**Background**

An operator of heavy automated guided vehicles (AGVs) runs its own fleet in warehouses and pays for every repair. It needs a twin-wheel differential drive unit: a module bolted under the vehicle, with two separately driven wheels that propel and steer it. Each vehicle carries two or four.

**Goals**

- Carry 1,000 kg of vehicle and load per unit.
- Reach at least 1.4 m/s, with at least 700 N of continuous pull at the treads.
- Turn at least 90° either way from straight ahead. The angle must be known at power-up without a homing run, and a signal must come before any end of travel.
- Keep both wheels driving where the floor under them differs by 15 mm in height.
- Hold its share of the vehicle on a 10 % ramp with the power off.
- Run 20,000 hours before the gears are opened.
- Let a mechanic change a wheel with hand tools, with the unit on the vehicle and the gears closed.

**Constraints**

- Supply: 48 V, 750 W rated for each wheel, from servo drives in the vehicle that give 20 A continuous and 40 A peak per motor.
- Chassis: eight M10 screws on a 133 mm pitch circle, a 158 mm seat and a 108 mm opening for leads.
- The vehicle's leads come down through the opening and must not twist. They end in two D-sub 9W4 plugs, two 17-pole M12 plugs and one 8-pole M12 plug.
- Floor to chassis face: at most 380 mm. Swing circle: at most 580 mm. Ground clearance: at least 35 mm.
- Mass: at most 90 kg.
- Indoor use, dusty concrete, 5 to 40 °C.
- 300 units a year, at a cost of no more than €4,000 each, without the servo drives.

---

**What the floor and the chassis ask**

The unit carries 9,810 N. With its own mass, estimated at 75 kg, each wheel stands on about 5,270 N. A pull of 700 N on 240 mm wheels needs 42 N m per wheel, and 1.4 m/s needs 111 rpm. The swing circle, the chassis height and the ground clearance settle the layout.

**Decisions**

1. **Motors side by side, pointing opposite ways.** A motor with its first gear stage is 197 mm long. Two in line on the axle, plus two 75 mm treads, make 544 mm. With 240 mm wheels, a 580 mm swing circle allows only 528. Motors lifted over the wheels would have their tops at 350 mm, which leaves only 30 mm for the swivel. So each motor lies 72 mm ahead of or behind the axle and 21 mm above it. The right drive is the left one turned by 180°, so one set of parts serves both, which helps the cost.

2. **240 mm wheels.** The final gear's pocket and wall reach 80 mm below the axle. That leaves 40 mm of ground clearance; a 200 mm wheel would leave 20.

3. **Ratio 24, in two stages.** A 750 W motor gives 2.39 N m at 3,000 rpm. Speed allows a ratio of up to 26.9. Pull needs at least 42 / (2.39 × 0.85) = 20.7. A planetary stage gives 6 to 1, and a spur pair of 20 and 80 teeth gives 4 to 1 while it bridges the 75 mm from motor to axle. A planetary on the axle loses, because only 37 mm is free there, between one gear case and the other motor, and its ring is 98 mm across. Each wheel gets 2.39 × 24 × 0.85 = 48.8 N m rated and 97 N m peak.

4. **No steering motor.** Opposed wheels turn the unit with 2 × 48.8 / 0.12 × 0.1895 = 154 N m. If the whole contact of both treads slid at a friction of 0.5, the resistance would be 10,550 × 0.5 × 0.075 / 4 = 99 N m. A third motor and servo drive would only add cost. The wheel brakes hold the angle.

5. **One crossed-roller bearing for the swivel.** It is 140 × 200 × 25 mm and takes weight, pull and tilting together. Peak pull tilts it with 1,626 N × 0.3125 m, about 510 N m. It sits under the chassis seat, so the weight goes nearly straight down. An 18-tooth pinion on a multi-turn absolute encoder rolls round a fixed 142-tooth ring gear. A lug on the yoke meets two stop blocks at ±125°, and two switches trip at ±110°.

6. **A rocker under the swivel.** On a rigid unit, one wheel could leave the floor and the pull would halve to 406 N. Two Ø20 pins, fore and aft, let the housing tilt ±3°, which is 20 mm across the 379 mm track. Weight puts 4,905 N on each pin. Peak pull adds 1,626 × 266 / 157 = 2,760 N to one of them. At the yoke's face that pin sees 7,665 N × 8.35 mm / 785 mm³ = 82 MPa. PTFE-lined bushes need no grease.

7. **The stub axle carries the wheel; the shaft only turns it.** Two 32008 tapered bearings sit back to back on a hollow Ø40 axle, with the tread's centre between their middles. Standing load bends the axle's root with 5,270 N × 32.5 mm, or 34 MPa. Half the wheel load pushing sideways at the floor raises this to 98 MPa. A separate shaft runs through the bore and floats in a spline. At its Ø19 neck, peak torque gives 72 MPa.

8. **Motor and brake in one slim body.** A frameless motor, a brake, an encoder and the sun gear share one shaft on two 6203 bearings. The gearmotor enters a 200 mm window in the housing with 3 mm to spare, which its 2 mm locating pilot needs. The 3.2 N m brake gives 77 N m at the wheel.

9. **The leads twist in a well.** The vehicle's plugs meet a fixed connector plate in the bore. Below it, each of the unit's own leads lies in a loose turn at least 0.38 m long. A swivel of 125° twists it by 329° per metre; the torsion cable allows 360°, but the 11 mm power lead also bends to a radius of about 45 mm; its maker must confirm both together.

**How the pieces are made**

- Housing: A356 aluminium, sand-cast and milled. Milling it from solid would start from a block of about 34 kg, which the cost aim rules out. Iron would weigh over two and a half times as much, against the mass limit. The casting has rounded corners and 26 mm cheeks to hold the gear pockets.
- Yoke and wheel cores: ductile iron, cast, then machined on their seats. Stub axles: cast 42CrMo4, quenched, tempered and ground.
- Neck: S355, turned and milled. Top plate, ring gear, bearing hub, clamp ring and drive flanges: C45, turned or milled, with teeth and splines cut afterwards.
- Sun, planets, output pinions and final gears: 16MnCr5, hobbed and case-hardened. The flanks are not ground, which saves cost. Planet pins: the same steel, turned, hardened and ground.
- Planet rings, carriers and drive shafts: 42CrMo4, turned, then broached or hobbed.
- Stop blocks, rocker pins and other small steel parts: C45, milled or turned. Cable liner: acetal, turned. Magnet holders: brass, turned. Encoder boards: FR4, etched and populated.
- Gear cases and motor sections: 6061 aluminium, milled; 300 units a year don't repay die-casting tools.
- Treads: polyurethane rubber, cast on to the cores.
- Connector plate and sensor bracket: laser-cut sheet; the bracket is also bent.
- Bought: bearings, bushes, seals, frameless motors, brakes, swivel encoder, switches, connectors, glands, cables and fasteners.

**Order of assembly**

1. Snap the cable liner into the housing and screw on the neck with its bushes and pads.
2. Build the top plate, ring gear, stop blocks, slewing bearing and yoke as one group.
3. Lower the group into the neck, push the rocker pins out from the bore and lock them from above. Add the swivel sensors.
4. Build the motors and gearheads. Slide them into the windows, dowel and screw them from outside, then fit the pinions.
5. Draw the leads up through the bore, fix the sockets to the connector plate and lower it on to its ledge.
6. Fit the stub axles with their shafts and gears, fill the spur stages with grease, then fit the wheels. Set 0.02 to 0.05 mm of end play with the locknuts, bend the tabs, and fit the drive flanges and end washers.
7. Set the swivel encoder's zero and run both ways under load.

For a wheel change, the end washer, drive flange, locknut and tab washer come off. The stub axle stays and keeps the gears closed.

**Check against the brief**

| Target | Verdict |
|---|---|
| 1,000 kg | To be tested; rocker pins at 82 MPa and stub axles at 98 MPa stay below yield (about 305 and 550 MPa), but notches and fatigue must be worked out first |
| 1.4 m/s; 700 N | Speed met: 1.57 m/s. Pull not shown: 813 N rated at the treads, before rolling resistance, but motor heat at 40 °C must be worked out |
| 48 V, 750 W per wheel, 20/40 A | Power met: 2.39 N m × 314 rad/s = 750 W; the motor's data sheet must show its torque at 20 and 40 A |
| ±90°, with warning | Met: signal at 110°, stop at 125° |
| Angle at power-up | Met: absolute encoder; tooth play about 0.08° |
| 15 mm floor difference | Met: 20 mm |
| Hold on a 10 % ramp | Met: 1,280 N against 1,050 N |
| 20,000 h | To be tested; carrier bearing estimated at 54,000 h, the final gear's 6905 at 29,000 h from (7.0 / 1.16 kN)³ at 125 rpm; life of teeth, grease and seals still to be calculated |
| Wheel change | Met, given 77 mm beside the wheel to clear the drive shaft's end |
| Chassis and plugs | Met: eight M10 on 133 mm, 158 mm seat, 108 mm opening; all five sockets |
| 380 mm height | Met: 343 mm |
| 580 mm swing circle | Met: 510 mm level, 523 mm at full tilt |
| 35 mm clearance | Met: 40 mm |
| 90 kg | Estimated at 75 kg; to be weighed |
| Indoor dust, 5 to 40 °C | Seals fitted; to be tested |
| €4,000 | Not costed, to be priced before release; served by the cast housing, shared drive parts, unground teeth and the missing steering motor |

Weak spots:

- The swivel stop has no buffer, so the vehicle must brake when a switch trips. This stays open: at full opposed wheel speed the last 15° pass in 0.03 s, so the buyer must limit the turning speed there, or the blocks need buffers.
- Unground teeth will be louder than ground ones.
- A gearmotor comes out only after that side's wheel, stub axle, pinion and dowel, and its sockets must be freed from the connector plate.
- Every wheel change needs the end play set again.
- The rocker axis is 266 mm above the floor, so a side force shifts about 70 % of itself from one wheel to the other.

design.py (build123d, millimetres) builds the pieces and their assembly, and ends with product, the parts list, where each made piece names the folder of its shop programs. Its other words: bodies: what moves as one, the first standing still; joins: how the copies of a body hold; joints: a tree, each at 0 in the pose drawn; stops: copies that meet at the end of a range; couples: gears, screws, belts and cables; rolls: how it runs on the floor; cables: drawn only; order: each copy with the way it comes from, and how far; show: about six seconds of the product at work; stands: false if it is held, hung or bolted down; mounted: what a wall, door or bench holds; along: threaded on before the wire is fixed; part_of: the larger machine; carries: the load of its use; yearly: how many are made in a year; spec: the ratings, loads, sizes and flows of such a product; drives: what moves each axis; tools: tool points with their payload. Part 1 of 3:

FILE: design.py
"""Twin-wheel differential drive unit for an AGV: two 750 W gearmotors, ratio 24, under a rocker and a slewing ring."""

from functools import cache
from math import acos, asin, atan2, cos, degrees, hypot, pi, radians, sin, tan

from build123d import *


# ---- Fits and threads
PRESS, SEAT, SLIDE, RUN = 0.03, 0.01, 0.03, 0.06  # on a shaft's diameter: pressed, under a bearing, pushed in, running
SHRINK, LOOSE, RING_GRIP, REAMED = 0.06, 0.1, 0.015, 0.02  # the same: driven or shrunk in, a turned pilot, a bearing's outer ring, round a dowel
NIP = 0.4  # a gap that is left so that screws clamp the piece beside it
DOWEL_D, DOWEL_L = 6, 16
PITCH = {3: 0.5, 4: 0.7, 5: 0.8, 6: 1, 8: 1.25, 10: 1.5}
CLEARANCE = {3: 3.4, 4: 4.5, 5: 5.5, 6: 6.6, 8: 9}
COUNTERBORE = {4: 7.5, 5: 9.5, 6: 11, 8: 14}
CAP_HEAD = {3: (5.5, 2.5), 4: (7, 3), 5: (8.5, 4), 6: (10, 5), 8: (13, 6)}  # ISO 4762: head, key
SUNK_HEAD = 2.24  # ISO 10642: head over thread
BEARINGS = {"6203": (17, 40, 12), "3205": (25, 52, 20.6), "6905": (25, 42, 9), "32008": (40, 68, 19)}
FINE, GLAND_PITCH = 1, 1.5  # of sensors, sockets and grease plugs; of cable glands

# ---- Heights above the floor
WHEEL_D = 240
AXLE_Z = WHEEL_D / 2
DECK_Z = 246  # top of the housing
ROCKER_Z = 266
PLATE_Z = 320  # underside of the top plate
SWIVEL_RANGE, SWITCH_LEAD, ROCKER_RANGE = 125, 15, 3  # the switches trip so many degrees before the swivel's stops

# ---- Top plate and ring gear
PLATE_D, RIM_Z, FACE_Z = 340, 10, 18
BOSS_D, BOSS_Z, BOSS_BLEND, BORE_D = 158, 23, 1.5, 108
CHASSIS_PCD, CHASSIS_SINK, RING_HOLES = 133, 11.5, 8  # chassis face: 8 x M10
HALF_STEP = 180 / RING_HOLES
GEAR_REGISTER, PLATE_PILOT_D, HUB_RECESS = 300, 299.75, 2
RELIEF_D, HUB_SCREW_TAP, GEAR_TAP = 252, 12, 9
SWIVEL_MODULE, SWIVEL_TEETH, SWIVEL_PLAY, GEAR_FACE, TIP_CHAMFER = 2.5, 142, 0.12, 19, 0.8
GEAR_BORE, GEAR_WEB, GEAR_PCD = 240, 9, 278
GEAR_Z = PLATE_Z - GEAR_WEB

# ---- Slewing bearing, between a hub that lines the bore and a clamp ring
SLEW_BORE, SLEW_D, SLEW_W, SLEW_INNER, SLEW_OUTER = 140, 200, 25, 157, 183  # CRBH 14025 and its shoulders
SLEW_PILOT, SLEW_PLAY, SLEW_FLANGE, SLEW_SINK, INNER_PCD = 3, 0.15, 5, 6.5, 124
CLAMP_D, CLAMP_LIP, CLAMP_TAP, OUTER_PCD = 228, 4, 13, 214
SLEW_Z = PLATE_Z + HUB_RECESS + SLEW_PILOT - SLEW_W
NIPPLE_ANGLE, NIPPLE_DROP, NIPPLE_SLOPE, NIPPLE_TAP, GREASE_WAY = 135, 2, 8, 7, 3  # from under the ring gear up to the bearing's oil groove

# ---- Connector plate, on a ledge of the fixed hub
LEDGE_D, LEDGE_T, KEY_WAY_D = 88, 4.5, 7  # a key reaches the rocker's set screws through the ledge
PANEL_D, PANEL_T, PANEL_PCD, PANEL_SCREWS = 107, 1.5, 97, (45, 135, 215, 325)  # the screws' uneven angles clock it
POWER_AT = [(9.5, 0), (-9.5, 0)]
SIGNAL_AT = [(29, 13), (-29, -13), (-29, 13)]  # left and right motor encoders, swivel sensors
DSUB_FLANGE, DSUB_MOUTH, DSUB_POSTS, DSUB_T = (53, 12.5), (39, 8.4), 47, 3  # D-sub 9W4, shell size 3 of IEC 60807
DSUB_CORNER, DSUB_SLANT, DSUB_WALL, DSUB_PLAY = 2.5, 10, 0.4, 0.6  # its shell stands round that mouth, with play in the plate
SIGNAL_THREAD, SIGNAL_FLAT, SIGNAL_NUT = 12, 5.3, (14, 2.5)  # M12 x 1 of IEC 61076-2-101, with a flat against turning
SIGNAL_BARREL = 13  # takes the plate, the panel nut and the plug's coupling nut
POWER_TAIL, SIGNAL_TAIL, CUT_OUT_PLAY = 20, 12, 0.2  # the potted backs grip the leads
PANEL_Z = SLEW_Z - SLEW_FLANGE + LEDGE_T

# ---- Yoke, from the rocker axis
YOKE_D, YOKE_T = 232, 10
YOKE_SEAT = SLEW_Z - ROCKER_Z
YOKE_RIM, YOKE_TOP = YOKE_SEAT + SLEW_PILOT, YOKE_SEAT - SLEW_FLANGE - 1
YOKE_UNDER = YOKE_TOP - YOKE_T
TUBE_D, TUBE_BORE, TUBE_FLAT, TUBE_DROP, TUBE_LEAD_IN = 150, 84, 70, 17, 1.5
TONGUE_W, TONGUE_END, TONGUE_R, TONGUE_BLEND = 30, 147, 6, 7  # the swivel's stop lug
PIN_D, PIN_END, PIN_HEAD_D, PIN_HEAD, PIN_TAP = 20, 88, 24, 3, 12  # rocker pin, put in from the yoke's bore
PIN_LOCK, PIN_GROOVE_D, PIN_GROOVE_W, LOCK_L = 50, 17, 4.5, 16  # a dog-point screw stands in its groove
HEAD_SEAT_W, HEAD_SEAT_R, HEAD_SEAT_TOP = 46, 10, 14  # a flat in the bore for each pin's head
BUSH_D, BUSH_L, BUSH_FLANGE, BUSH_T = 23, 15, 30, 1.5  # ISO 3547 flanged bush, PTFE-lined
PIN_L = PIN_END - TUBE_BORE / 2

# ---- Swivel stops and sensors
STOP_R, BLOCK_L, BLOCK_W, BLOCK_H, BLOCK_SCREW, BLOCK_SINK = 130, 42, 18, 14, 13, 6.2
SENSE_TEETH, SENSE_FACE, SENSE_HUB_D, SENSE_HUB, SENSE_LOCK = 18, 8, 22, 9, 4.5
SENSE_Y = SWIVEL_MODULE * (SWIVEL_TEETH + SENSE_TEETH) / 2
ENCODER_D, ENCODER_L, ENCODER_PILOT, ENCODER_PCD, ENCODER_SHAFT, ENCODER_FLAT = 38, 40, 20, 30, 6, 2.5
BRACKET_T, BRACKET_R, BRACKET_W, BRACKET_RISE, BRACKET_CORNER = 3, 3, 66, 16, 8
BRACKET_FROM, BRACKET_WALL, BRACKET_TO = 114, 162, 224
WING_W, WING_TO, WING_ROOT = 118, 136, 152  # the bracket is wider where it carries the switches
BRACKET_SCREW, BRACKET_SLOT, BRACKET_TAP = (7, 139), 2, 10
SWITCH_R, SWITCH_D, SWITCH_L, SWITCH_GAP = 135, 8, 40, 1
SWITCH_PLUG, ENCODER_PLUG, PLUG_MOUTH = (10, 30), (15, 40), 7  # M8 and M12: across, long
BRACKET_Z, ENCODER_END = ROCKER_Z + YOKE_UNDER - BRACKET_T, ENCODER_L + PLUG_MOUTH + 3

# ---- Neck, from the top of the housing
FLANGE_D, FLANGE_T, NECK_D, NECK_BLEND = 240, 12, 196, 1
NECK_PCD, NECK_SCREWS, NECK_START, NECK_WASHER = 208, 4, 34, (6.1, 9.9, 1.6)
NECK_H, LUG_H, LUG_W = 30, 36.5, 36
NECK_BORE, NECK_FLAT, NECK_CORNER, NECK_PILOT, BUSH_FLOOR = 160, TUBE_FLAT + BUSH_T + LOOSE, 12, 3, 89
DUST_CAP_SPOT, DUST_CAP_FACE = 26, 96.5  # the bushes' bore is open at the rear, and capped
PAD_X, PAD_D, PAD_SHANK, PAD_L = 89, 12, 6, 8
PAD_H = ROCKER_Z + YOKE_UNDER / cos(radians(ROCKER_RANGE)) - (PAD_X + PAD_D / 2 - 0.5) * tan(radians(ROCKER_RANGE)) - DECK_Z - NECK_H

# ---- Housing, from the middle of the axle
HALF_W, HALF_L, TOP, DECK_D = 126, 109, 123, 243
DECK = DECK_Z - AXLE_Z
SHOULDER_X, SHOULDER_Z = 100, 96
CHEEK_X, ROOF, BLEND_R, EDGE_R = 100, 88, 10, 2
WINDOW_R, WINDOW_LEAD_IN = 3, 1
COVE_R, COVE_FROM = 10, 25  # further in, the window's corners are rounder
LIP_Z, LIP_END, LIP_R, LIP_BACK = 77.5, 54, 9, 1
BELLY_R, CORNER_R, CORNER_Z = 80, 40, -6
EYE_AT, EYE_SPOT, EYE_Z, EYE_TAP = (113, 102), 7, 105, 8  # M5 holes in the shoulders
WELL_D, WELL_FLOOR, WELL_R, FLOOR_HOLE, DECK_TAP = 184, 98, 4, 90, 15
GLAND_Z, GLAND_D, GLAND_SPOT, GLAND_FACE, GLAND_TAP = 108, 20, 28, 120, 10  # M20 x 1.5
FILL_X, FILL_D, FILL_TAP, FILL_WAY = 112, 10, 10, 53  # a grease plug M10 x 1 in the rear edge of each cheek
SEAT_X, WALL_X, POCKET_D, RECESS_PLAY = 121, 104, 126, 1
CASE_SCREWS, CASE_SCREW_X = [(-24, 37), (16, 37), (-24, -37), (0, -37)], 114
CASE_DOWEL, CASE_DOWEL_L, DOWEL_GRIP, DOWEL_WAY = [(-8, 38)], 30, 8, 6.5  # driven in and drawn from outside, tight over a short length
LINER_BORE, LINER_FLANGE, LINER_T, LINER_SLIT = 80, 100, 3, 4  # the slit lets it close as it snaps in
LINER_Z, LINER_GRIP, LINER_BARB, LINER_GROOVE = WELL_FLOOR - 2, 3, 0.4, 3  # its seat; a barb snaps into a groove below it

# ---- Gears: planetary 6 to 1, then spur 4 to 1. Grade 7 wants ground flanks; these stay as hobbed and hardened
MOTOR_Y, MOTOR_RISE, MOTOR_X = 72, 21, 44
CENTRES = hypot(MOTOR_Y, MOTOR_RISE)
PLANET_MODULE, SUN_TEETH, PLANET_TEETH, PLANETS, PLANET_PLAY = 0.8, 18, 36, 3, 0.06
RING_TEETH = SUN_TEETH + 2 * PLANET_TEETH
ORBIT = PLANET_MODULE * (SUN_TEETH + PLANET_TEETH) / 2
FINAL_MODULE, PINION_TEETH, FINAL_TEETH, FINAL_PLAY = 1.5, 20, 80, 0.08
CASE_DEPTH = 0.2  # of the hardened skin on a tooth, in modules
PLANET_RATIO, FINAL_RATIO = 1 + RING_TEETH / SUN_TEETH, FINAL_TEETH / PINION_TEETH
RATIO = PLANET_RATIO * FINAL_RATIO

# ---- Gearhead, along the motor's axis from its flange; it is greased for life
SQUARE, SQUARE_R, MOTOR_BOLT = 110, 5, 47.5
CASE_L = CHEEK_X - MOTOR_X
CASE_PILOT_D, CASE_PILOT, CASE_TAP = 54, 2, {4: 10, 6: 13}
REBATE, REBATE_FROM = 10.5, -38  # clears the window's cove
RING_D, RING_W, RING_Z, RING_PCD, RING_SCREWS, RING_SINK = 98, 12, -18, 86, 6, 4.4
SMALL_DOWEL_D, SMALL_DOWEL_L, RING_DOWEL, MOTOR_DOWEL = 4, 12, [(RING_PCD / 2, 0)], [(-38, -47)]
ROOM_D, ROOM_Z, CARRIER_SEAT_Z, CASE_LIP_D = 64, -27, -53.5, 45
BORE_CLIP, SHAFT_CLIP = (55, 2, 2.15), (23.9, 1.2, 1.3)  # DIN 472 52 and DIN 471 25: groove, clip, groove's width
CARRIER_BEARING_Z = CARRIER_SEAT_Z + BEARINGS["3205"][2]
CARRIER_D, CARRIER_T, CARRIER_SHOULDER, CARRIER_L = 60, 8, 31, 40
PLANET_W, PLANET_BORE, PLANET_PIN, PLANET_HEAD, PLANET_HEAD_T = 10, 12, 8, 13, 1.5
THRUST_D, THRUST_T, PLANET_FLOAT = 14, 1, 0.3
PINION_SHANK, PINION_SHANK_L, PINION_COLLAR, PINION_GAP, PINION_W = 15, 32, 22, 2.5, 15.5
SMALL_KEY, SMALL_KEY_DEPTH, SMALL_KEY_TOP = 5, 3, 9.8  # DIN 6885 5 x 5 on a 15 shaft
PINION_KEY_L, PINION_KEY_Z = 25, 16.5
PINION_SINK, PINION_NUT_D, PINION_NUT_T, PINION_NUT_L = 7.5, 20, 2.5, 7.5

# ---- Motor, from its flange
MOTOR_FLANGE_T, FRONT_END, MIDDLE_END, REAR_END, MOTOR_L = 10, 49, 91.5, 131, 141
BODY, NOTCH, NOTCH_R, LOBE_R = 104, 36, 7, 2.5
MOTOR_PILOT, PILOT_RECESS_D, PILOT_RECESS_Z = 5, 66, -3
ORING_BORE, ORING_CORD, ORING_GROOVE_D, ORING_GROOVE, ORING_Z = 94, 2, 94.8, 2.6, -2.3
MOTOR_SEAL, MOTOR_SEAL_Z, FRONT_BEARING_Z, FRONT_WALL_D = (17, 30, 7), 2.5, 12, 26
STATOR_D, STATOR_BORE, STACK, STACK_Z, COIL_OUT, COIL_IN, COIL_L = 85, 53, 26, 25, 80, 57, 10
COIL_ROOM_D, COIL_ROOM_Z, FRONT_BOSS_D, FRONT_BOSS_Z = 82, 12, 50, 23
ROTOR_D, ROTOR_BORE, ROTOR_COLLAR_D, ROTOR_COLLAR = 52, 22, 26, 6
JOINT_D, JOINT_BORE, JOINT_L = 94, 88, 3  # spigots between the sections
WALL_FROM, REAR_BEARING_Z, WAVE_T, BRAKE_Z, REAR_WALL_D = 64, 69, 1, 85, 34
MOTOR_CLIP = (42.5, 1.75, 1.85)  # DIN 472 40: groove, clip, groove's width
MOTOR_CLIP_Z = REAR_BEARING_Z - 0.5  # clear of the bearing, so that the wave washer loads both bearings
BRAKE_D, BRAKE_L, BRAKE_PCD, BRAKE_TAP, BRAKE_SEAT, BRAKE_HUB = 71, 27, 62, 10, 15, 20
BRAKE_KEY_L, BRAKE_KEY_Z = 16, 96
LEAD_HOLE, LEAD_AT, PROBE_HOLE, PROBE_AT = 8, (37.5, -13), 4, (39.5, -4)  # ways for the phases and for the winding's temperature sensor
SUN_FROM, SUN_TO, SUN_NECK, SUN_NECK_TO, SHAFT_END = -17.5, -6.5, 12, 2, 116
TAIL_D, TAIL_FROM, MAGNET_D, MAGNET_T = 12, 110, 6, 3
HOLDER_D, HOLDER_L, HOLDER_STEM = 10, 7, 6  # brass keeps the magnet's field out of the steel shaft
HUB_CLIP, HUB_CLIP_Z = (14.3, 1, 1.1), BRAKE_Z + 1 + BRAKE_HUB  # DIN 471 15: groove, clip, groove's width
TIE_AT, TIE_TAP, TIE_SINK, TIE_L = [(45, 29), (-29, 45), (-45, -29), (29, -45)], 15, 5.5, 100
ELBOW_Z, MOTOR_POWER_Y, MOTOR_SIGNAL_Y, ELBOW_TILT = 112, -14, 18, 30  # the leads leave by elbow glands
POWER_ELBOW, SIGNAL_ELBOW = (20, 11, 17, 32), (12, 6.5, 12, 24)  # thread, lead, the outlet's height and length
COVER_SPIGOT, BOARD_BOSS_D, BOARD_BOSS, BOARD_D, BOARD_T, BOARD_PCD, BOARD_TAP = 2.5, 7, 1.5, 60, 1.6, 50, 6

# ---- Stub axle, from the end of its pilot
STUB_D, LOBE_D, STUB_PILOT, LOBE_Z, STUB_T, STUB_PCD, STUB_TAP = 154, 64, 3, 6.5, 9, 139, 16
STUB_SCREWS = [45 * k for k in range(1, 8)]  # the eighth place is the pinion's
CAP_D, CAP_Z = 108, 15
COLLAR = (50, 55, 20)
RECESS_X = SEAT_X + STUB_PILOT
ROOT_Z, NUT_Z, SPINDLE_END, SPINDLE_BORE, NUT_RELIEF_D, NUT_RELIEF = 36, 82, 93, 27, 37.7, 3
SHAFT_FLOAT, STUB_RELIEF_D = 0.5, 37
LOCKNUT_D, LOCKNUT_T, LOCKNUT_PITCH = 58, 9, 1.5  # KM 8, M40 x 1.5; it sets the wheel bearings to 0.02 to 0.05 of end play
TAB_WASHER_D, TAB_WASHER_T, TAB_W, TAB_R, TAB_BEND_R, TAB_H = 62, 1.25, 6, 17.5, 28, 5  # MB 8
TAB_SLOT_W, TAB_SLOT_FLOOR, TAB_SLOT_R = 7, 16.5, 2

# ---- Wheel, from the hub's inner face
HUB_X, HUB_D, TREAD_FROM, TREAD_W, TREAD_R, CORE_D, RIM_BORE = 148, 78, 4, 75, 4, 208, 190
WEB_FROM, WEB_TO, WEB_R, RIM_CHAMFER, CAST_TAPER = 20, 34, 4, 1, 0.03
HUB_OUT_D, HUB_L, HUB_RIB_D, HUB_PCD, HUB_SCREWS, HUB_TAP = 104, 64, 61, 88, 6, 15
HUB_SEAL, MOUTH_D, MOUTH_L = (55, 68, 8), 72, 12  # the mouth lets a socket on to the locknut
CUP_FROM = SEAT_X + ROOT_Z - HUB_X
CUP_TO = SEAT_X + NUT_Z - HUB_X
TRACK = 2 * (HUB_X + TREAD_FROM + TREAD_W / 2)
DRIVE_T, DRIVE_BOSS_D, DRIVE_PILOT, DRIVE_RECESS_D, DRIVE_RECESS = 7, 42, 3, 65, 3
SPLINE_MODULE, SPLINE_TEETH, SPLINE_PLAY, SPLINE_L = 1, 22, 0.04, 10  # a greased involute coupling, in which the shaft floats
END_WASHER_D, END_WASHER_T, END_TAP = 30, 4, 12
END_RING, END_GROOVE_D, END_GROOVE = (27, 1.5), 27.6, 2  # an O-ring round the end washer keeps the grease in
SHAFT_X, SHAFT_D, SHAFT_HEAD_D, SHAFT_HEAD, SHAFT_WAIST = 105, 25, 30, 2, 24.5
RUN_OUT_D, RUN_OUT, RUN_OUT_R = 19, 12, 2  # for the hob
SPLINE_TO = DRIVE_RECESS + SPLINE_L
DRIVE_L = SPLINE_TO + END_WASHER_T
SHAFT_L = HUB_X + HUB_L + SPLINE_TO - SHAFT_X
SPLINE_FROM = SHAFT_L - SPLINE_L - 2 * SHAFT_FLOAT
BIG_KEY, BIG_KEY_H, BIG_KEY_DEPTH, BIG_KEY_TOP = 8, 7, 4, 15.8  # DIN 6885 8 x 7 on a 25 shaft
FINAL_W, FINAL_L, FINAL_HUB_D, FINAL_LAND_D, FINAL_HOLES, FINAL_HOLE_D, FINAL_HOLE_PCD = 14, SEAT_X - SHAFT_X, 40, 31, 6, 22, 76
BIG_KEY_L = FINAL_L

# ---- Frames of the left drive; the right one is the same, turned half round
SIDES = [Location(), Rot(0, 0, 180)]
FLIP = Rot(180, 0, 0)
AXLE = Plane((-SEAT_X, 0, AXLE_Z), x_dir=(0, -MOTOR_Y, MOTOR_RISE), z_dir=(-1, 0, 0)).location
MOTOR = Plane((-MOTOR_X, -MOTOR_Y, AXLE_Z + MOTOR_RISE), x_dir=(0, 1, 0), z_dir=(1, 0, 0)).location
WHEEL = AXLE * Rot(0, 0, 180 / FINAL_TEETH + degrees(atan2(MOTOR_RISE, MOTOR_Y)) / FINAL_RATIO)
ROTOR = MOTOR * Rot(0, 0, 180 / SUN_TEETH)
BLOCKS = [Rot(0, 0, way * SWIVEL_RANGE) * Pos(-way * (TONGUE_W + BLOCK_L) / 2, STOP_R) for way in (1, -1)]


def polar(r, angle):
    return r * cos(radians(angle)), r * sin(radians(angle))


def circle_of(pcd, count, start=0):
    """Places, evenly spaced on a pitch circle."""
    return [polar(pcd / 2, start + 360 * k / count) for k in range(count)]


def corners_of(x, y):
    return [(x, y), (-x, y), (-x, -y), (x, -y)]


def at(places, z=0):
    return [Pos(x, y, z) for x, y in places]


def under(places, z=0):
    """The same, looking down: for holes and screws that go in from below."""
    return [place * FLIP for place in at(places, z)]


def tip_d(module, teeth):
    return module * (teeth + 2)


def eased(outline):
    """A closed outline of (x, y) or (x, y, c) as (x, y, r): c > 0 is a chamfer, c < 0 a radius; r is the arc that leads to the point, + to the left."""
    out = []
    for before, (x, y, *c), after in zip(outline[-1:] + outline[:-1], outline, outline[1:] + outline[:1]):
        if not c:
            out.append((x, y, 0))
            continue
        here = Vector(x, y)
        a, b = (Vector(*before[:2]) - here).normalized(), (Vector(*after[:2]) - here).normalized()
        leg = c[0] if c[0] > 0 else -c[0] / tan(acos(a.dot(b)) / 2)
        arc = 0 if c[0] > 0 else c[0] if a.cross(b).Z > 0 else -c[0]
        out += [(x + a.X * leg, y + a.Y * leg, 0), (x + b.X * leg, y + b.Y * leg, arc)]
    return out


def profile(outline, plane=Plane.XY):
    """The sketch of such an outline."""
    points = eased(outline)
    with BuildSketch(plane) as sketch:
        with BuildLine():
            for (*a, _), (*b, r) in zip(points[-1:] + points[:-1], points):
                if r:
                    RadiusArc(tuple(a), tuple(b), -r)
                elif hypot(a[0] - b[0], a[1] - b[1]) > 1e-6:
                    Line(tuple(a), tuple(b))
        make_face()
    return sketch.sketch


def radial(outline):
    return [(d / 2, *rest) for d, *rest in outline]


def turned(outline):
    """Half section of a round piece, from (diameter, z, c): along the underside, up the outside, down the bore."""
    return profile(radial(outline), Plane.XZ)


def tube(bore, d, z0, z1, c=0.3):
    return [(bore, z0, c), (d, z0, c), (d, z1, c), (bore, z1, c)]


def gear_points(module, teeth, play, addendum=1, dedendum=1.25, steps=2):
    """For each tooth, its two involute flanks (20 degrees) from the root to the tip and back."""
    pitch, angle = module * teeth / 2, radians(20)
    base, tip, root = pitch * cos(angle), pitch + addendum * module, pitch - dedendum * module
    start = max(base, root)
    radii = [start + (tip - start) * k / steps for k in range(steps + 1)]
    half = [(pi * module / 2 - play) / (2 * pitch) + tan(angle) - angle - tan(acos(base / r)) + acos(base / r) for r in radii]
    flank = [(root, half[0])] * (root < base) + list(zip(radii, half))
    return [[(r * cos(2 * pi * k / teeth + way * h), r * sin(2 * pi * k / teeth + way * h)) for r, h in flank[::-way]] for k in range(teeth) for way in (-1, 1)]


def toothed(module, teeth, play, z=0, **depths):
    """Outline of a spur gear, with a tooth on +x."""
    flanks, edges = [[(x, y, z) for x, y in flank] for flank in gear_points(module, teeth, play, **depths)], []
    for k, flank in enumerate(flanks):
        edges += [Edge.make_three_point_arc(*(flank[:3] if k % 2 else flank[-3:])), Edge.make_line(flank[-1], flanks[(k + 1) % len(flanks)][0])]
        if len(flank) > 3:
            edges.append(Edge.make_line(*(flank[2:] if k % 2 else flank[:2])))
    return Face(Wire(edges))


def tooth_gaps(module, teeth, play, z):
    """What the hob takes from a blank."""
    return Face(Wire.make_circle(tip_d(module, teeth) / 2 + module, Plane.XY.offset(z)), [toothed(module, teeth, play, z).outer_wire()])


class Bore(BasePartObject):
    """A round cut, down from each location; sink is the diameter of a 90 degree countersink."""

    def __init__(self, d, depth, sink=0):
        cut = Solid.make_cylinder(d / 2, depth, Plane.XY.offset(-depth))
        if sink:
            cut = cut.fuse(Solid.make_cone(d / 2, sink / 2, (sink - d) / 2, Plane.XY.offset((d - sink) / 2)))
        super().__init__(cut, mode=Mode.SUBTRACT)


def tap_drill_depth(d, depth):
    return depth + 3 * PITCH[d]


class Tapped(BasePartObject):
    """A blind tapped hole, drilled three pitches deeper than its thread."""

    def __init__(self, d, depth):
        deep = tap_drill_depth(d, depth)
        core = Solid.make_cylinder((d - PITCH[d]) / 2, deep, Plane.XY.offset(-deep))
        super().__init__(core.fuse(Solid.make_cylinder(d / 2, depth, Plane.XY.offset(-depth))), mode=Mode.SUBTRACT)


class DowelSeat(BasePartObject):
    """A reamed hole, 2 deeper than its dowel goes in."""

    def __init__(self, depth, tight, d=DOWEL_D):
        super().__init__(Solid.make_cylinder((d - REAMED if tight else d + REAMED) / 2, depth + 2, Plane.XY.offset(-depth - 2)), mode=Mode.SUBTRACT)


def round_piece(outline):
    with BuildPart() as piece:
        revolve(turned(outline), Axis.Z)
    return piece.part


def keyway(width, top, z):
    """Section of a hub's keyway, on +x."""
    return profile([(0, -width / 2), (top, -width / 2), (top, width / 2), (0, width / 2)], Plane.XY.offset(z))


def key_seat(floor, z, length, width):
    """Outline of a shaft's round-ended keyway, on +x, at its floor."""
    with BuildSketch(Plane((floor, 0, z), x_dir=(0, 0, 1), z_dir=(1, 0, 0))) as sketch:
        SlotOverall(length, width)
    return sketch.sketch


# ======== The fixed top ========
SLEW_JOURNAL, SLEW_SEAT, LAND_Z = SLEW_BORE - SLIDE, SLEW_D + SLIDE, HUB_RECESS + SLEW_PILOT
PLATE_SPIGOT, YOKE_REGISTER = SLEW_BORE - SLEW_PLAY, SLEW_D + SLEW_PLAY
TOP_PLATE = [(BORE_D, HUB_RECESS, 0.5), (PLATE_SPIGOT, HUB_RECESS, 0.5), (PLATE_SPIGOT, LAND_Z), (SLEW_INNER, LAND_Z), (SLEW_INNER, RIM_Z), (RELIEF_D, RIM_Z), (RELIEF_D, 0),
             (PLATE_PILOT_D, 0, 0.5), (PLATE_PILOT_D, RIM_Z), (PLATE_D, RIM_Z, 0.5), (PLATE_D, FACE_Z, 1), (BOSS_D, FACE_Z, -BOSS_BLEND), (BOSS_D, BOSS_Z, 0.5), (BORE_D, BOSS_Z, 0.5)]
CHASSIS_HOLES = circle_of(CHASSIS_PCD, RING_HOLES)
INNER_HOLES = circle_of(INNER_PCD, RING_HOLES, HALF_STEP)
OUTER_HOLES = circle_of(OUTER_PCD, RING_HOLES, HALF_STEP)
GEAR_HOLES = circle_of(GEAR_PCD, RING_HOLES, HALF_STEP)
PANEL_HOLES = [polar(PANEL_PCD / 2, angle) for angle in PANEL_SCREWS]
LOCKS = [(0, -PIN_LOCK), (0, PIN_LOCK)]
BLOCK_HOLES = [tuple((block * Pos(way * BLOCK_SCREW)).position)[:2] for block in BLOCKS for way in (-1, 1)]
GEAR_DOWEL = circle_of(GEAR_PCD, 1, 90)
BLOCK_DOWELS = [tuple(block.position)[:2] for block in BLOCKS]
GEAR_TIP = tip_d(SWIVEL_MODULE, SWIVEL_TEETH)
RING_GEAR = [(GEAR_BORE, 0), (GEAR_TIP, 0, TIP_CHAMFER), (GEAR_TIP, GEAR_FACE, TIP_CHAMFER), (GEAR_BORE, GEAR_FACE)]


def make_top_plate():
    with BuildPart() as plate:
        revolve(turned(TOP_PLATE), Axis.Z)
        with Locations(at(CHASSIS_HOLES, BOSS_Z)):
            Bore(10, BOSS_Z, sink=CHASSIS_SINK)
        with Locations(under(INNER_HOLES, HUB_RECESS)):
            Tapped(6, HUB_SCREW_TAP)
        with Locations(under(GEAR_HOLES)):
            Tapped(6, GEAR_TAP)
        with Locations(under(GEAR_DOWEL)):
            DowelSeat(DOWEL_L - GEAR_WEB + 0.5, tight=True)
    return plate.part


def make_ring_gear():
    with BuildPart() as gear:
        revolve(turned(RING_GEAR), Axis.Z)
        extrude(tooth_gaps(SWIVEL_MODULE, SWIVEL_TEETH, SWIVEL_PLAY, 0), GEAR_FACE, dir=(0, 0, 1), mode=Mode.SUBTRACT)
        with Locations((0, 0, GEAR_FACE)):
            Bore(GEAR_REGISTER, GEAR_FACE - GEAR_WEB, sink=GEAR_REGISTER + 1)
        with Locations(under(GEAR_HOLES)):
            Bore(CLEARANCE[6], GEAR_WEB, sink=6 * SUNK_HEAD)
        with Locations(under(BLOCK_HOLES)):
            Bore(6, GEAR_WEB)
        for places, tight in ((BLOCK_DOWELS, True), (GEAR_DOWEL, False)):
            with Locations(under(places)):
                DowelSeat(GEAR_WEB, tight)
    return gear.part


def make_stop_block():
    with BuildPart() as block:
        with BuildSketch():
            RectangleRounded(BLOCK_L, BLOCK_W, 2)
        extrude(amount=BLOCK_H)
        with Locations(under([(-BLOCK_SCREW, 0), (BLOCK_SCREW, 0)])):
            Bore(CLEARANCE[6], BLOCK_H)
            Bore(COUNTERBORE[6], BLOCK_SINK)
        with Locations((0, 0, BLOCK_H)):
            DowelSeat(DOWEL_L / 2, tight=False)  # blind, so that the switch sees metal all along
    return block.part


CLAMPED = SLEW_W - SLEW_PILOT - NIP  # of each ring's width, what the hub or the clamp ring holds
LEDGE_Z = LEDGE_T - SLEW_FLANGE
BEARING_HUB = [(LEDGE_D, -SLEW_FLANGE, 0.5), (SLEW_INNER, -SLEW_FLANGE, 0.5), (SLEW_INNER, 0), (SLEW_JOURNAL, 0, -0.8), (SLEW_JOURNAL, CLAMPED, 0.5), (BORE_D, CLAMPED, 0.5),
               (BORE_D, LEDGE_Z), (LEDGE_D, LEDGE_Z, 0.5)]


def make_bearing_hub():
    with BuildPart() as hub:
        revolve(turned(BEARING_HUB), Axis.Z)
        with Locations(under(INNER_HOLES, -SLEW_FLANGE)):
            Bore(CLEARANCE[6], SLEW_FLANGE + CLAMPED)
            Bore(COUNTERBORE[6], SLEW_SINK)
        with Locations(at(PANEL_HOLES, LEDGE_Z)):
            Bore(4, LEDGE_T)
        with Locations(at(LOCKS, LEDGE_Z)):
            Bore(KEY_WAY_D, LEDGE_T)
    return hub.part


def d_shell(grow=0):
    """Outline of a D-sub's mouth, along y, its wide side toward +x; its length is taken over the round corners."""
    length, width, r = (size + grow for size in (DSUB_MOUTH[0] / 2, DSUB_MOUTH[1] / 2, DSUB_CORNER))
    wide = length - r + r * tan(radians(45 + DSUB_SLANT / 2))
    narrow = wide - 2 * width * tan(radians(DSUB_SLANT))
    return profile([(width, wide, -r), (-width, narrow, -r), (-width, -narrow, -r), (width, -wide, -r)])


def d_hole(grow=0):
    """Outline of an M12 socket's barrel, its flat toward +y."""
    with BuildSketch() as barrel:
        Circle(SIGNAL_THREAD / 2 + grow)
        with Locations((0, SIGNAL_FLAT + grow)):
            Rectangle(SIGNAL_THREAD, SIGNAL_THREAD, align=(Align.CENTER, Align.MIN), mode=Mode.SUBTRACT)
    return barrel.sketch


POWER_PLACES = [Pos(*place) * side for place, side in zip(POWER_AT, SIDES)]
POST_HOLES = [(0, -DSUB_POSTS / 2), (0, DSUB_POSTS / 2)]
POSTS = [(x, y + v) for x, y in POWER_AT for _, v in POST_HOLES]


def make_connector_plate():
    shell, barrel = d_shell(DSUB_WALL + DSUB_PLAY), d_hole(CUT_OUT_PLAY)
    with BuildPart() as plate:
        with BuildSketch():
            Circle(PANEL_D / 2)
            for places, d in ((PANEL_HOLES, CLEARANCE[4]), (POSTS, CLEARANCE[3])):
                with Locations(places):
                    Circle(d / 2, mode=Mode.SUBTRACT)
            for places, cut_out in ((POWER_PLACES, shell), (SIGNAL_AT, barrel)):
                with Locations(places):
                    add(cut_out, mode=Mode.SUBTRACT)
        extrude(amount=PANEL_T)
    return plate.part


# ======== Yoke and swivel sensors ========
CLAMP_RING = [(SLEW_SEAT, -CLAMPED, 0.5), (CLAMP_D, -CLAMPED, 0.5), (CLAMP_D, CLAMP_LIP, 1), (SLEW_OUTER, CLAMP_LIP, 0.5), (SLEW_OUTER, 0), (SLEW_SEAT, 0, -0.8)]


NIPPLE = Rot(0, 0, NIPPLE_ANGLE) * Pos(CLAMP_D / 2, 0, GEAR_Z - NIPPLE_DROP - SLEW_Z - SLEW_W) * Rot(0, 90 + NIPPLE_SLOPE, 0)
NIPPLE_WAY = (CLAMP_D - SLEW_D) / 2 + 1


def make_clamp_ring():
    with BuildPart() as ring:
        revolve(turned(CLAMP_RING), Axis.Z)
        with Locations(under(OUTER_HOLES, -CLAMPED)):
            Tapped(6, CLAMP_TAP)
        with Locations(NIPPLE * Pos(0, 0, 1)):
            Tapped(6, NIPPLE_TAP + 1)
            Bore(GREASE_WAY, NIPPLE_WAY + 1)
    return ring.part


HUB_ROOM_D = SLEW_INNER + 4
YOKE = [(TUBE_BORE, -TUBE_DROP, -3), (TUBE_D, -TUBE_DROP, 1), (TUBE_D, YOKE_UNDER), (YOKE_D, YOKE_UNDER), (YOKE_D, YOKE_RIM), (YOKE_REGISTER, YOKE_RIM, 0.5), (YOKE_REGISTER, YOKE_SEAT),
        (SLEW_OUTER, YOKE_SEAT), (SLEW_OUTER, YOKE_SEAT - 1), (HUB_ROOM_D, YOKE_SEAT - 1), (HUB_ROOM_D, YOKE_TOP, -1), (TUBE_BORE, YOKE_TOP, 1)]
TONGUE = [(-TONGUE_W / 2, OUTER_PCD / 2), (TONGUE_W / 2, OUTER_PCD / 2), (TONGUE_W / 2, TONGUE_END, -TONGUE_R), (-TONGUE_W / 2, TONGUE_END, -TONGUE_R)]
BESIDE_FLAT = [(TUBE_FLAT, YOKE_UNDER), (TUBE_FLAT, TUBE_LEAD_IN - TUBE_DROP), (TUBE_FLAT - TUBE_LEAD_IN, -TUBE_DROP), (TUBE_D / 2 + 1, -TUBE_DROP), (TUBE_D / 2 + 1, YOKE_UNDER)]
BRACKET_HOLES = [(way * BRACKET_SCREW[0], BRACKET_SCREW[1]) for way in (-1, 1)]
SWITCH_ANGLE = degrees(asin(TONGUE_W / 2 / SWITCH_R)) + SWITCH_LEAD
SWITCHES = [polar(SWITCH_R, 90 + way * SWITCH_ANGLE) for way in (1, -1)]
ENCODER_HOLES = circle_of(ENCODER_PCD, 3, 90)
FORE_AND_AFT = [side * Rot(90, 0, 0) for side in SIDES]  # z looks out of the front, then out of the rear


def yoke_plan():
    """The flange, blended into the tongue."""
    with BuildSketch() as plan:
        Circle(YOKE_D / 2)
        add(profile(TONGUE))
        fillet([v for v in plan.vertices() if 0 < v.Y < YOKE_D / 2], TONGUE_BLEND)
    return plan.sketch


def make_yoke():
    plan = yoke_plan()
    with BuildPart() as yoke:
        revolve(turned(YOKE), Axis.Z)
        with BuildSketch(Plane.XY.offset(YOKE_UNDER)):
            add(plan)
            Circle(OUTER_PCD / 2, mode=Mode.SUBTRACT)
        extrude(amount=YOKE_RIM - YOKE_UNDER)
        for side in SIDES:
            extrude(side * profile(BESIDE_FLAT, Plane.YZ), TUBE_D / 2, both=True, mode=Mode.SUBTRACT)
        with BuildSketch(Plane.XY.offset(HEAD_SEAT_TOP)):
            RectangleRounded(HEAD_SEAT_W, TUBE_BORE, HEAD_SEAT_R)
        extrude(amount=-HEAD_SEAT_TOP - TUBE_DROP, mode=Mode.SUBTRACT)
        with Locations([way * Pos(0, 0, TUBE_FLAT) for way in FORE_AND_AFT]):
            Bore(PIN_D, TUBE_FLAT)
        with Locations(at(LOCKS, YOKE_TOP)):
            Bore(6, YOKE_TOP)
        with Locations(under(OUTER_HOLES, YOKE_UNDER)):
            Bore(CLEARANCE[6], YOKE_RIM - YOKE_UNDER, sink=6 * SUNK_HEAD)
        with Locations(under(BRACKET_HOLES, YOKE_UNDER)):
            Tapped(5, BRACKET_TAP)
    return yoke.part


PIN_FIT, PIN_GROOVE_Z = PIN_D - SLIDE, PIN_LOCK - TUBE_BORE / 2
ROCKER_PIN = [(0, -PIN_HEAD), (PIN_HEAD_D, -PIN_HEAD, -2), (PIN_HEAD_D, 0), (PIN_FIT, 0), (PIN_FIT, PIN_GROOVE_Z - PIN_GROOVE_W / 2), (PIN_GROOVE_D, PIN_GROOVE_Z - PIN_GROOVE_W / 2),
              (PIN_GROOVE_D, PIN_GROOVE_Z + PIN_GROOVE_W / 2), (PIN_FIT, PIN_GROOVE_Z + PIN_GROOVE_W / 2), (PIN_FIT, PIN_L, 1), (0, PIN_L)]
STOP_PAD = [(0, -PAD_L), (PAD_SHANK - SLIDE, -PAD_L, 0.5), (PAD_SHANK - SLIDE, 0), (PAD_D, 0), (PAD_D, PAD_H, 0.5), (0, PAD_H)]


def make_rocker_pin():
    with BuildPart() as pin:
        revolve(turned(ROCKER_PIN), Axis.Z)
        with Locations(under([(0, 0)], -PIN_HEAD)):
            Tapped(8, PIN_TAP)  # to draw it out by
    return pin.part


def make_stop_pad():
    return round_piece(STOP_PAD)


def bracket_plan(end=BRACKET_TO):
    """From the encoder's axis."""
    half = [(WING_W / 2, BRACKET_FROM), (WING_W / 2, WING_TO), (BRACKET_W / 2, WING_ROOT), (BRACKET_W / 2, end)]
    return profile([(way * x, y - SENSE_Y, -BRACKET_CORNER) for way in (1, -1) for x, y in half[::way]])


def make_sensor_bracket():
    inner, outer, top = -BRACKET_R, -BRACKET_R - BRACKET_T, BRACKET_RISE + BRACKET_T
    side = [(BRACKET_FROM, 0), (BRACKET_WALL + BRACKET_T, 0, outer), (BRACKET_WALL + BRACKET_T, BRACKET_RISE, inner), (BRACKET_TO, BRACKET_RISE),
            (BRACKET_TO, top), (BRACKET_WALL, top, outer), (BRACKET_WALL, BRACKET_T, inner), (BRACKET_FROM, BRACKET_T)]
    with BuildPart() as bracket:
        extrude(profile([(y - SENSE_Y, *rest) for y, *rest in side], Plane.YZ), WING_W / 2, both=True)
        extrude(bracket_plan(), top, dir=(0, 0, 1), mode=Mode.INTERSECT)
        with BuildSketch():
            Circle((ENCODER_PILOT + 0.3) / 2)
            with Locations(ENCODER_HOLES):
                Circle(CLEARANCE[3] / 2)
            with Locations((0, -SENSE_Y)):
                with Locations(SWITCHES):
                    Circle((SWITCH_D + 0.5) / 2)
                with Locations(BRACKET_HOLES):
                    SlotCenterToCenter(BRACKET_SLOT, CLEARANCE[5], rotation=90)
        extrude(amount=top, mode=Mode.SUBTRACT)
    return bracket.part


ENCODER_PINION = [(ENCODER_SHAFT + SLIDE, -SENSE_HUB, 0.3), (SENSE_HUB_D, -SENSE_HUB, 0.5), (SENSE_HUB_D, 0), (tip_d(SWIVEL_MODULE, SENSE_TEETH), 0),
                  (tip_d(SWIVEL_MODULE, SENSE_TEETH), SENSE_FACE), (ENCODER_SHAFT + SLIDE, SENSE_FACE, 0.3)]
PINION_LOCK = Pos(0, 0, -SENSE_LOCK) * Rot(0, 90, 0)


def make_encoder_pinion():
    with BuildPart() as pinion:
        revolve(turned(ENCODER_PINION), Axis.Z)
        extrude(tooth_gaps(SWIVEL_MODULE, SENSE_TEETH, SWIVEL_PLAY, 0), SENSE_FACE, dir=(0, 0, 1), mode=Mode.SUBTRACT)
        with Locations(PINION_LOCK * Pos(0, 0, SENSE_HUB_D / 2)):
            Bore(4, SENSE_HUB_D / 2)
    return pinion.part


# ======== Neck and housing ========
NECK = [(2 * TUBE_FLAT, -NECK_PILOT), (WELL_D - 2 * LOOSE, -NECK_PILOT, 0.5), (WELL_D - 2 * LOOSE, 0), (FLANGE_D, 0, 0.5), (FLANGE_D, FLANGE_T, 0.5), (NECK_D, FLANGE_T, -NECK_BLEND),
        (NECK_D, LUG_H, 0.5), (2 * TUBE_FLAT, LUG_H)]
NECK_HOLES = circle_of(NECK_PCD, NECK_SCREWS, NECK_START - 90)
NECK_DOWEL = circle_of(NECK_PCD, 1, 70)
PADS = [(-PAD_X, 0), (PAD_X, 0)]


def neck_room():
    """Room for the yoke, with a flat for each bush to bear on."""
    with BuildSketch() as room:
        Circle(NECK_BORE / 2)
        Rectangle(NECK_D, 2 * NECK_FLAT, mode=Mode.INTERSECT)
        fillet([v for v in room.vertices() if abs(v.Y) > 1], NECK_CORNER)
    return room.sketch


def make_neck():
    with BuildPart() as neck:
        revolve(turned(NECK), Axis.Z)
        extrude(neck_room(), LUG_H, both=True, mode=Mode.SUBTRACT)
        with Locations([side * Pos(LUG_W / 2, 0, NECK_H) for side in SIDES]):
            Box(NECK_D, NECK_D, LUG_H, align=(Align.MIN, Align.CENTER, Align.MIN), mode=Mode.SUBTRACT)
        with Locations(Pos(0, FLANGE_D / 2, ROCKER_Z - DECK_Z) * FORE_AND_AFT[1]):
            Bore(DUST_CAP_SPOT, FLANGE_D / 2 - DUST_CAP_FACE)
            Bore(BUSH_D, FLANGE_D / 2 + BUSH_FLOOR)  # from the rear, blind at the front
        with Locations(at(NECK_HOLES, FLANGE_T)):
            Bore(CLEARANCE[6], FLANGE_T)
        with Locations(at(NECK_DOWEL, FLANGE_T)):
            DowelSeat(FLANGE_T, tight=False)
        with Locations(at(PADS, NECK_H)):
            Bore(PAD_SHANK, PAD_L + 2)
    return neck.part


def cheek_outline(grow=0, top=TOP):
    """Side view of the housing: straight flanks that run from its round corners to the belly under the axle."""
    y, z = HALF_L - CORNER_R, CORNER_Z
    lean = atan2(y, -z) - acos((BELLY_R - CORNER_R) / hypot(y, z))
    front, belly, corner = HALF_L + grow, BELLY_R + grow, CORNER_R + grow
    knee = (front * sin(lean) - belly) / cos(lean)
    return [(0, -belly / cos(lean), -belly), (front, knee, -corner), (front, top), (-front, top), (-front, knee, -corner)]


def bridge_plan():
    """The round deck, blended into the flat front and rear."""
    with BuildSketch() as plan:
        Circle(DECK_D / 2)
        Rectangle(2 * SHOULDER_X - 2 * BLEND_R, 2 * HALF_L)
        fillet([v for v in plan.vertices() if abs(abs(v.Y) - HALF_L) < 1e-6 and abs(v.X) < DECK_D / 4], BLEND_R)
    return plan.sketch


def cap_outline(gap=0):
    """The stub axle's flange, with the lobe that covers the pinion."""
    big, small = (STUB_D - gap) / 2, (LOBE_D - gap) / 2
    c, s = (big - small) / CENTRES, sin(acos((big - small) / CENTRES))
    with BuildSketch() as outline:
        with BuildLine():
            back = ThreePointArc((big * c, big * s), (-big, 0), (big * c, -big * s))
            lobe = ThreePointArc((CENTRES + small * c, -small * s), (CENTRES + small, 0), (CENTRES + small * c, small * s))
            Line(back @ 1, lobe @ 0)
            Line(lobe @ 1, back @ 0)
        make_face()
    return outline.sketch


STUB_HOLES = [polar(STUB_PCD / 2, angle) for angle in STUB_SCREWS]
EYES = corners_of(*EYE_AT)
WINDOW = [(-CHEEK_X, -2 * BELLY_R), (CHEEK_X, -2 * BELLY_R), (CHEEK_X, ROOF, -COVE_R), (-CHEEK_X, ROOF, -COVE_R)]
LIPPED_WINDOW = WINDOW[:3] + [(-LIP_END, ROOF, -LIP_R), (-LIP_END, LIP_Z), (-CHEEK_X, LIP_Z, -COVE_R)]
WINDOW_CORNER = [(CHEEK_X - COVE_R, ROOF - COVE_R), (CHEEK_X, ROOF - COVE_R), (CHEEK_X, ROOF, -WINDOW_R), (CHEEK_X - COVE_R, ROOF)]
SHOULDER = [(SHOULDER_X, TOP), (HALF_W, SHOULDER_Z), (HALF_W, TOP)]
GLAND = Pos(0, GLAND_FACE, GLAND_Z) * FORE_AND_AFT[1]
FILLS = [Pos(way * FILL_X, HALF_L, MOTOR_RISE) * FORE_AND_AFT[1] for way in (-1, 1)]
LEAD_INS = [[(way * (CHEEK_X - 1), z) for z in (-BELLY_R / 2, top)] for way, top in ((-1, LIP_Z - COVE_R), (1, ROOF - WINDOW_R))]  # 1 inside each upright edge of the front window

def make_housing():
    down = Pos(0, 0, -AXLE_Z)
    with BuildPart() as housing:
        extrude(profile(cheek_outline(), Plane.YZ), HALF_W, both=True)
        sides = housing.faces().filter_by(Plane.YZ)
        fillet([e for e in sides.edges() if e.center().Z < TOP - 1], EDGE_R)
        for side in SIDES:
            extrude(side * profile(SHOULDER, Plane.XZ), HALF_L, both=True, mode=Mode.SUBTRACT)
        extrude(Pos(0, 0, LIP_Z) * bridge_plan(), TOP - LIP_Z)
        with Locations((0, 0, DECK)):
            Cylinder(DECK_D / 2, DECK - TOP, align=(Align.CENTER, Align.CENTER, Align.MAX))
        # The window: over each gear case its roof comes down in a lip
        extrude(profile([(-LIP_END + LIP_R, -2 * BELLY_R), (LIP_END - LIP_R, -2 * BELLY_R), (LIP_END - LIP_R, ROOF), (-LIP_END + LIP_R, ROOF)], Plane.XZ), DECK_D, both=True, mode=Mode.SUBTRACT)
        extrude(profile(WINDOW, Plane.XZ), LIP_BACK, both=True, mode=Mode.SUBTRACT)
        for side in SIDES:
            extrude(side * profile(LIPPED_WINDOW, Plane.XZ), DECK_D, dir=tuple((side * Pos(0, -1)).position), mode=Mode.SUBTRACT)
            extrude(side * profile(WINDOW_CORNER, Plane.XZ.offset(HALF_L)), COVE_FROM, both=True, mode=Mode.SUBTRACT)
            for (x, low), (_, top) in LEAD_INS:
                with BuildSketch(Plane(side * FORE_AND_AFT[0]).offset(HALF_L)):
                    with Locations((x, (low + top) / 2)):
                        SlotCenterToCenter(top - low, 2 * WINDOW_LEAD_IN + 2, rotation=90)
                extrude(amount=-WINDOW_LEAD_IN - 0.5, taper=45, mode=Mode.SUBTRACT)
        # The cable well under the neck
        revolve(turned([(0, ROOF), (FLOOR_HOLE, ROOF), (FLOOR_HOLE, WELL_FLOOR), (WELL_D, WELL_FLOOR, -WELL_R), (WELL_D, DECK), (0, DECK)]), Axis.Z, mode=Mode.SUBTRACT)
        with Locations((0, 0, WELL_FLOOR)):
            Bore(LINER_FLANGE + 2, WELL_FLOOR - LINER_Z)
        with Locations((0, 0, LINER_Z - LINER_GRIP)):
            Bore(BARB_D + 0.4, LINER_GROOVE)
        with Locations(at(NECK_HOLES, DECK)):
            Tapped(6, DECK_TAP)
        with Locations(at(NECK_DOWEL, DECK)):
            DowelSeat(DOWEL_L / 2, tight=True)
        with Locations(at(EYES, TOP)):
            Bore(EYE_SPOT, TOP - EYE_Z)
        with Locations(at(EYES, EYE_Z)):
            Tapped(5, EYE_TAP)
        with Locations(GLAND):
            Cylinder(GLAND_SPOT / 2, DECK_D / 2, align=(Align.CENTER, Align.CENTER, Align.MIN), mode=Mode.SUBTRACT)
            Bore(GLAND_D, GLAND_TAP)
            Bore(GLAND_D - GLAND_PITCH, GLAND_FACE - FLOOR_HOLE / 2)
        # A gear pocket in each cheek
        for side in SIDES:
            seat = down * side * AXLE * Pos(0, 0, STUB_PILOT)
            extrude(seat * cap_outline(-RECESS_PLAY), HALF_W - RECESS_X, mode=Mode.SUBTRACT)
            with Locations(seat):
                Bore(POCKET_D, RECESS_X - WALL_X, sink=POCKET_D + 1)
                with Locations(STUB_HOLES):
                    Tapped(6, STUB_TAP)
            with Locations(down * side * MOTOR * Pos(0, 0, -CASE_L)):
                Bore(CASE_PILOT_D, RECESS_X - CHEEK_X, sink=CASE_PILOT_D + 1)
            with Locations([down * side * MOTOR * place for place in under(CASE_SCREWS, MOTOR_X - HALF_W)]):
                Bore(COUNTERBORE[6], HALF_W - CASE_SCREW_X)
                Bore(CLEARANCE[6], HALF_W - CHEEK_X)
            with Locations([down * side * MOTOR * place for place in under(CASE_DOWEL, MOTOR_X - HALF_W)]):
                Bore(DOWEL_WAY, HALF_W - CHEEK_X - DOWEL_GRIP)
                Bore(DOWEL_D - REAMED, HALF_W - CHEEK_X)
        with Locations(FILLS):
            Bore(FILL_D, FILL_TAP)
            Bore(FILL_D - FINE, FILL_WAY)
    return housing.part


LINER_D, BARB_D, BARB_Z, LINER_END = FLOOR_HOLE - LOOSE, FLOOR_HOLE + 2 * LINER_BARB, -LINER_GRIP - 0.2, ROOF - LINER_Z
CABLE_LINER = [(LINER_BORE, LINER_END, -2.5), (FLOOR_HOLE - 0.6, LINER_END), (FLOOR_HOLE - 0.6, -LINER_GRIP - LINER_GROOVE), (BARB_D, BARB_Z - 0.6), (BARB_D, BARB_Z), (LINER_D, BARB_Z), (LINER_D, 0),
               (LINER_FLANGE, 0), (LINER_FLANGE, LINER_T, 1), (LINER_BORE, LINER_T, -3)]


def make_cable_liner():
    with BuildPart() as liner:
        revolve(turned(CABLE_LINER), Axis.Z)
        with BuildSketch(Plane.XY.offset(LINER_END)):
            Rectangle(LINER_FLANGE, LINER_SLIT, align=(Align.MIN, Align.CENTER))
        extrude(amount=LINER_T - LINER_END, mode=Mode.SUBTRACT)
    return liner.part


# ======== Gearhead ========
FLANGE_OUTLINE = [(x, y, -SQUARE_R) for x, y in corners_of(SQUARE / 2, SQUARE / 2)]
MOTOR_HOLES = corners_of(MOTOR_BOLT, MOTOR_BOLT)
RING_SCREW_HOLES = circle_of(RING_PCD, RING_SCREWS, 30)
PLANET_PLACES = circle_of(2 * ORBIT, PLANETS, 60)
CASE_BORE = BEARINGS["3205"][1]
CASE_ROOM = [(0, -CASE_L - CASE_PILOT), (CASE_LIP_D, -CASE_L - CASE_PILOT), (CASE_LIP_D, CARRIER_SEAT_Z), (CASE_BORE, CARRIER_SEAT_Z), (CASE_BORE, CARRIER_BEARING_Z),
             (BORE_CLIP[0], CARRIER_BEARING_Z), (BORE_CLIP[0], CARRIER_BEARING_Z + BORE_CLIP[2]), (CASE_BORE, CARRIER_BEARING_Z + BORE_CLIP[2]), (CASE_BORE, ROOM_Z, 0.5),
             (ROOM_D, ROOM_Z), (ROOM_D, RING_Z), (RING_D, RING_Z), (RING_D, -0.8), (RING_D + 1.6, 0), (0, 0)]


def make_gear_case():
    with BuildPart() as case:
        extrude(profile(FLANGE_OUTLINE), CASE_L, dir=(0, 0, -1))
        fillet(case.faces().sort_by(Axis.Z)[0].edges(), EDGE_R)
        revolve(turned([(0, -CASE_L - CASE_PILOT), (CASE_PILOT_D - SLIDE, -CASE_L - CASE_PILOT, 0.5), (CASE_PILOT_D - SLIDE, -CASE_L), (0, -CASE_L)]), Axis.Z)
        revolve(turned(CASE_ROOM), Axis.Z, mode=Mode.SUBTRACT)
        rebate = [(REBATE_FROM, SQUARE / 2 - REBATE, -6), (SQUARE, SQUARE / 2 - REBATE), (SQUARE, SQUARE), (REBATE_FROM, SQUARE)]
        extrude(profile(rebate, Plane.XY.offset(-CASE_L)), REBATE, dir=(0, 0, 1), mode=Mode.SUBTRACT)
        with Locations(at(MOTOR_HOLES) + under(CASE_SCREWS, -CASE_L)):
            Tapped(6, CASE_TAP[6])
        with Locations(at(RING_SCREW_HOLES, RING_Z)):
            Tapped(4, CASE_TAP[4])
        with Locations(at(RING_DOWEL, RING_Z) + at(MOTOR_DOWEL)):
            DowelSeat(SMALL_DOWEL_L / 2, tight=True, d=SMALL_DOWEL_D)
        with Locations(under(CASE_DOWEL, -CASE_L)):
            DowelSeat(DOWEL_L / 2, tight=False)
    return case.part


RING_BORE = PLANET_MODULE * (RING_TEETH - 2)
RING_GAPS = dict(module=PLANET_MODULE, teeth=RING_TEETH, play=-PLANET_PLAY, addendum=1.25, dedendum=1)
PLANET_RING = [(RING_BORE, 0), (RING_D - SLIDE, 0, 0.5), (RING_D - SLIDE, RING_W, 0.5), (RING_BORE, RING_W)]


def make_planet_ring():
    with BuildPart() as ring:
        with BuildSketch():
            Circle((RING_D - SLIDE) / 2)
        extrude(amount=RING_W)
        chamfer(ring.edges().filter_by(GeomType.CIRCLE), 0.5)
        extrude(toothed(**RING_GAPS), RING_W, dir=(0, 0, 1), mode=Mode.SUBTRACT)
        with Locations(at(RING_SCREW_HOLES, RING_W)):
            Bore(CLEARANCE[4], RING_W)
            Bore(COUNTERBORE[4], RING_SINK)
        with Locations(at(RING_DOWEL, RING_W)):
            DowelSeat(RING_W, tight=False, d=SMALL_DOWEL_D)
    return ring.part


CLIP_Z = CARRIER_SEAT_Z - RING_Z
JOURNAL = BEARINGS["3205"][0] + SEAT
CARRIER = [(PINION_SHANK, -CARRIER_L, 0.5), (JOURNAL, -CARRIER_L, 0.5), (JOURNAL, CLIP_Z - SHAFT_CLIP[2]), (SHAFT_CLIP[0], CLIP_Z - SHAFT_CLIP[2]), (SHAFT_CLIP[0], CLIP_Z), (JOURNAL, CLIP_Z),
           (JOURNAL, CARRIER_BEARING_Z - RING_Z), (CARRIER_SHOULDER, CARRIER_BEARING_Z - RING_Z), (CARRIER_SHOULDER, -CARRIER_T, -1), (CARRIER_D, -CARRIER_T, 0.5), (CARRIER_D, 0, 0.5),
           (PINION_NUT_D + 1, 0), (PINION_NUT_D + 1, -PINION_NUT_T), (PINION_SHANK, -PINION_NUT_T)]


def make_carrier():
    with BuildPart() as carrier:
        revolve(turned(CARRIER), Axis.Z)
        extrude(keyway(SMALL_KEY, SMALL_KEY_TOP, -CARRIER_L), CARRIER_L, dir=(0, 0, 1), mode=Mode.SUBTRACT)
        with Locations(PLANET_PLACES):
            Bore(PLANET_PIN - REAMED, CARRIER_T)
    return carrier.part


NEEDLE_SEAT = PLANET_BORE - RING_GRIP  # 12 N6, the seat of a drawn-cup needle bearing HK0810
PLANET = [(NEEDLE_SEAT, 0, 0.3), (tip_d(PLANET_MODULE, PLANET_TEETH), 0), (tip_d(PLANET_MODULE, PLANET_TEETH), PLANET_W), (NEEDLE_SEAT, PLANET_W, 0.3)]
PIN_STACK = PLANET_W + 2 * THRUST_T + PLANET_FLOAT
PLANET_PIN_OUTLINE = [(0, -CARRIER_T), (PLANET_PIN, -CARRIER_T, 0.6), (PLANET_PIN, PIN_STACK), (PLANET_HEAD, PIN_STACK), (PLANET_HEAD, PIN_STACK + PLANET_HEAD_T, 0.3), (0, PIN_STACK + PLANET_HEAD_T)]


def make_planet():
    with BuildPart() as planet:
        revolve(turned(PLANET), Axis.Z)
        extrude(tooth_gaps(PLANET_MODULE, PLANET_TEETH, PLANET_PLAY, 0), PLANET_W, dir=(0, 0, 1), mode=Mode.SUBTRACT)
    return planet.part


def make_planet_pin():
    return round_piece(PLANET_PIN_OUTLINE)


# The pinion slides into the carrier and is screwed fast, so that no pressing force passes through the bearings.
PINION_TIP, PINION_END, PINION_FIT = tip_d(FINAL_MODULE, PINION_TEETH), -PINION_GAP - PINION_W, PINION_SHANK - REAMED
OUTPUT_PINION = [(0, PINION_END), (PINION_TIP, PINION_END, TIP_CHAMFER), (PINION_TIP, -PINION_GAP), (PINION_COLLAR, -PINION_GAP, -1), (PINION_COLLAR, 0),
                 (PINION_FIT, 0), (PINION_FIT, PINION_SHANK_L, 0.8), (0, PINION_SHANK_L)]
PINION_NUT = [(5, -PINION_NUT_L), (PINION_SHANK - SLIDE, -PINION_NUT_L, 0.4), (PINION_SHANK - SLIDE, -PINION_NUT_T), (PINION_NUT_D, -PINION_NUT_T), (PINION_NUT_D, 0, 0.3), (5, 0)]
SMALL_KEY_FLOOR = PINION_SHANK / 2 - SMALL_KEY_DEPTH
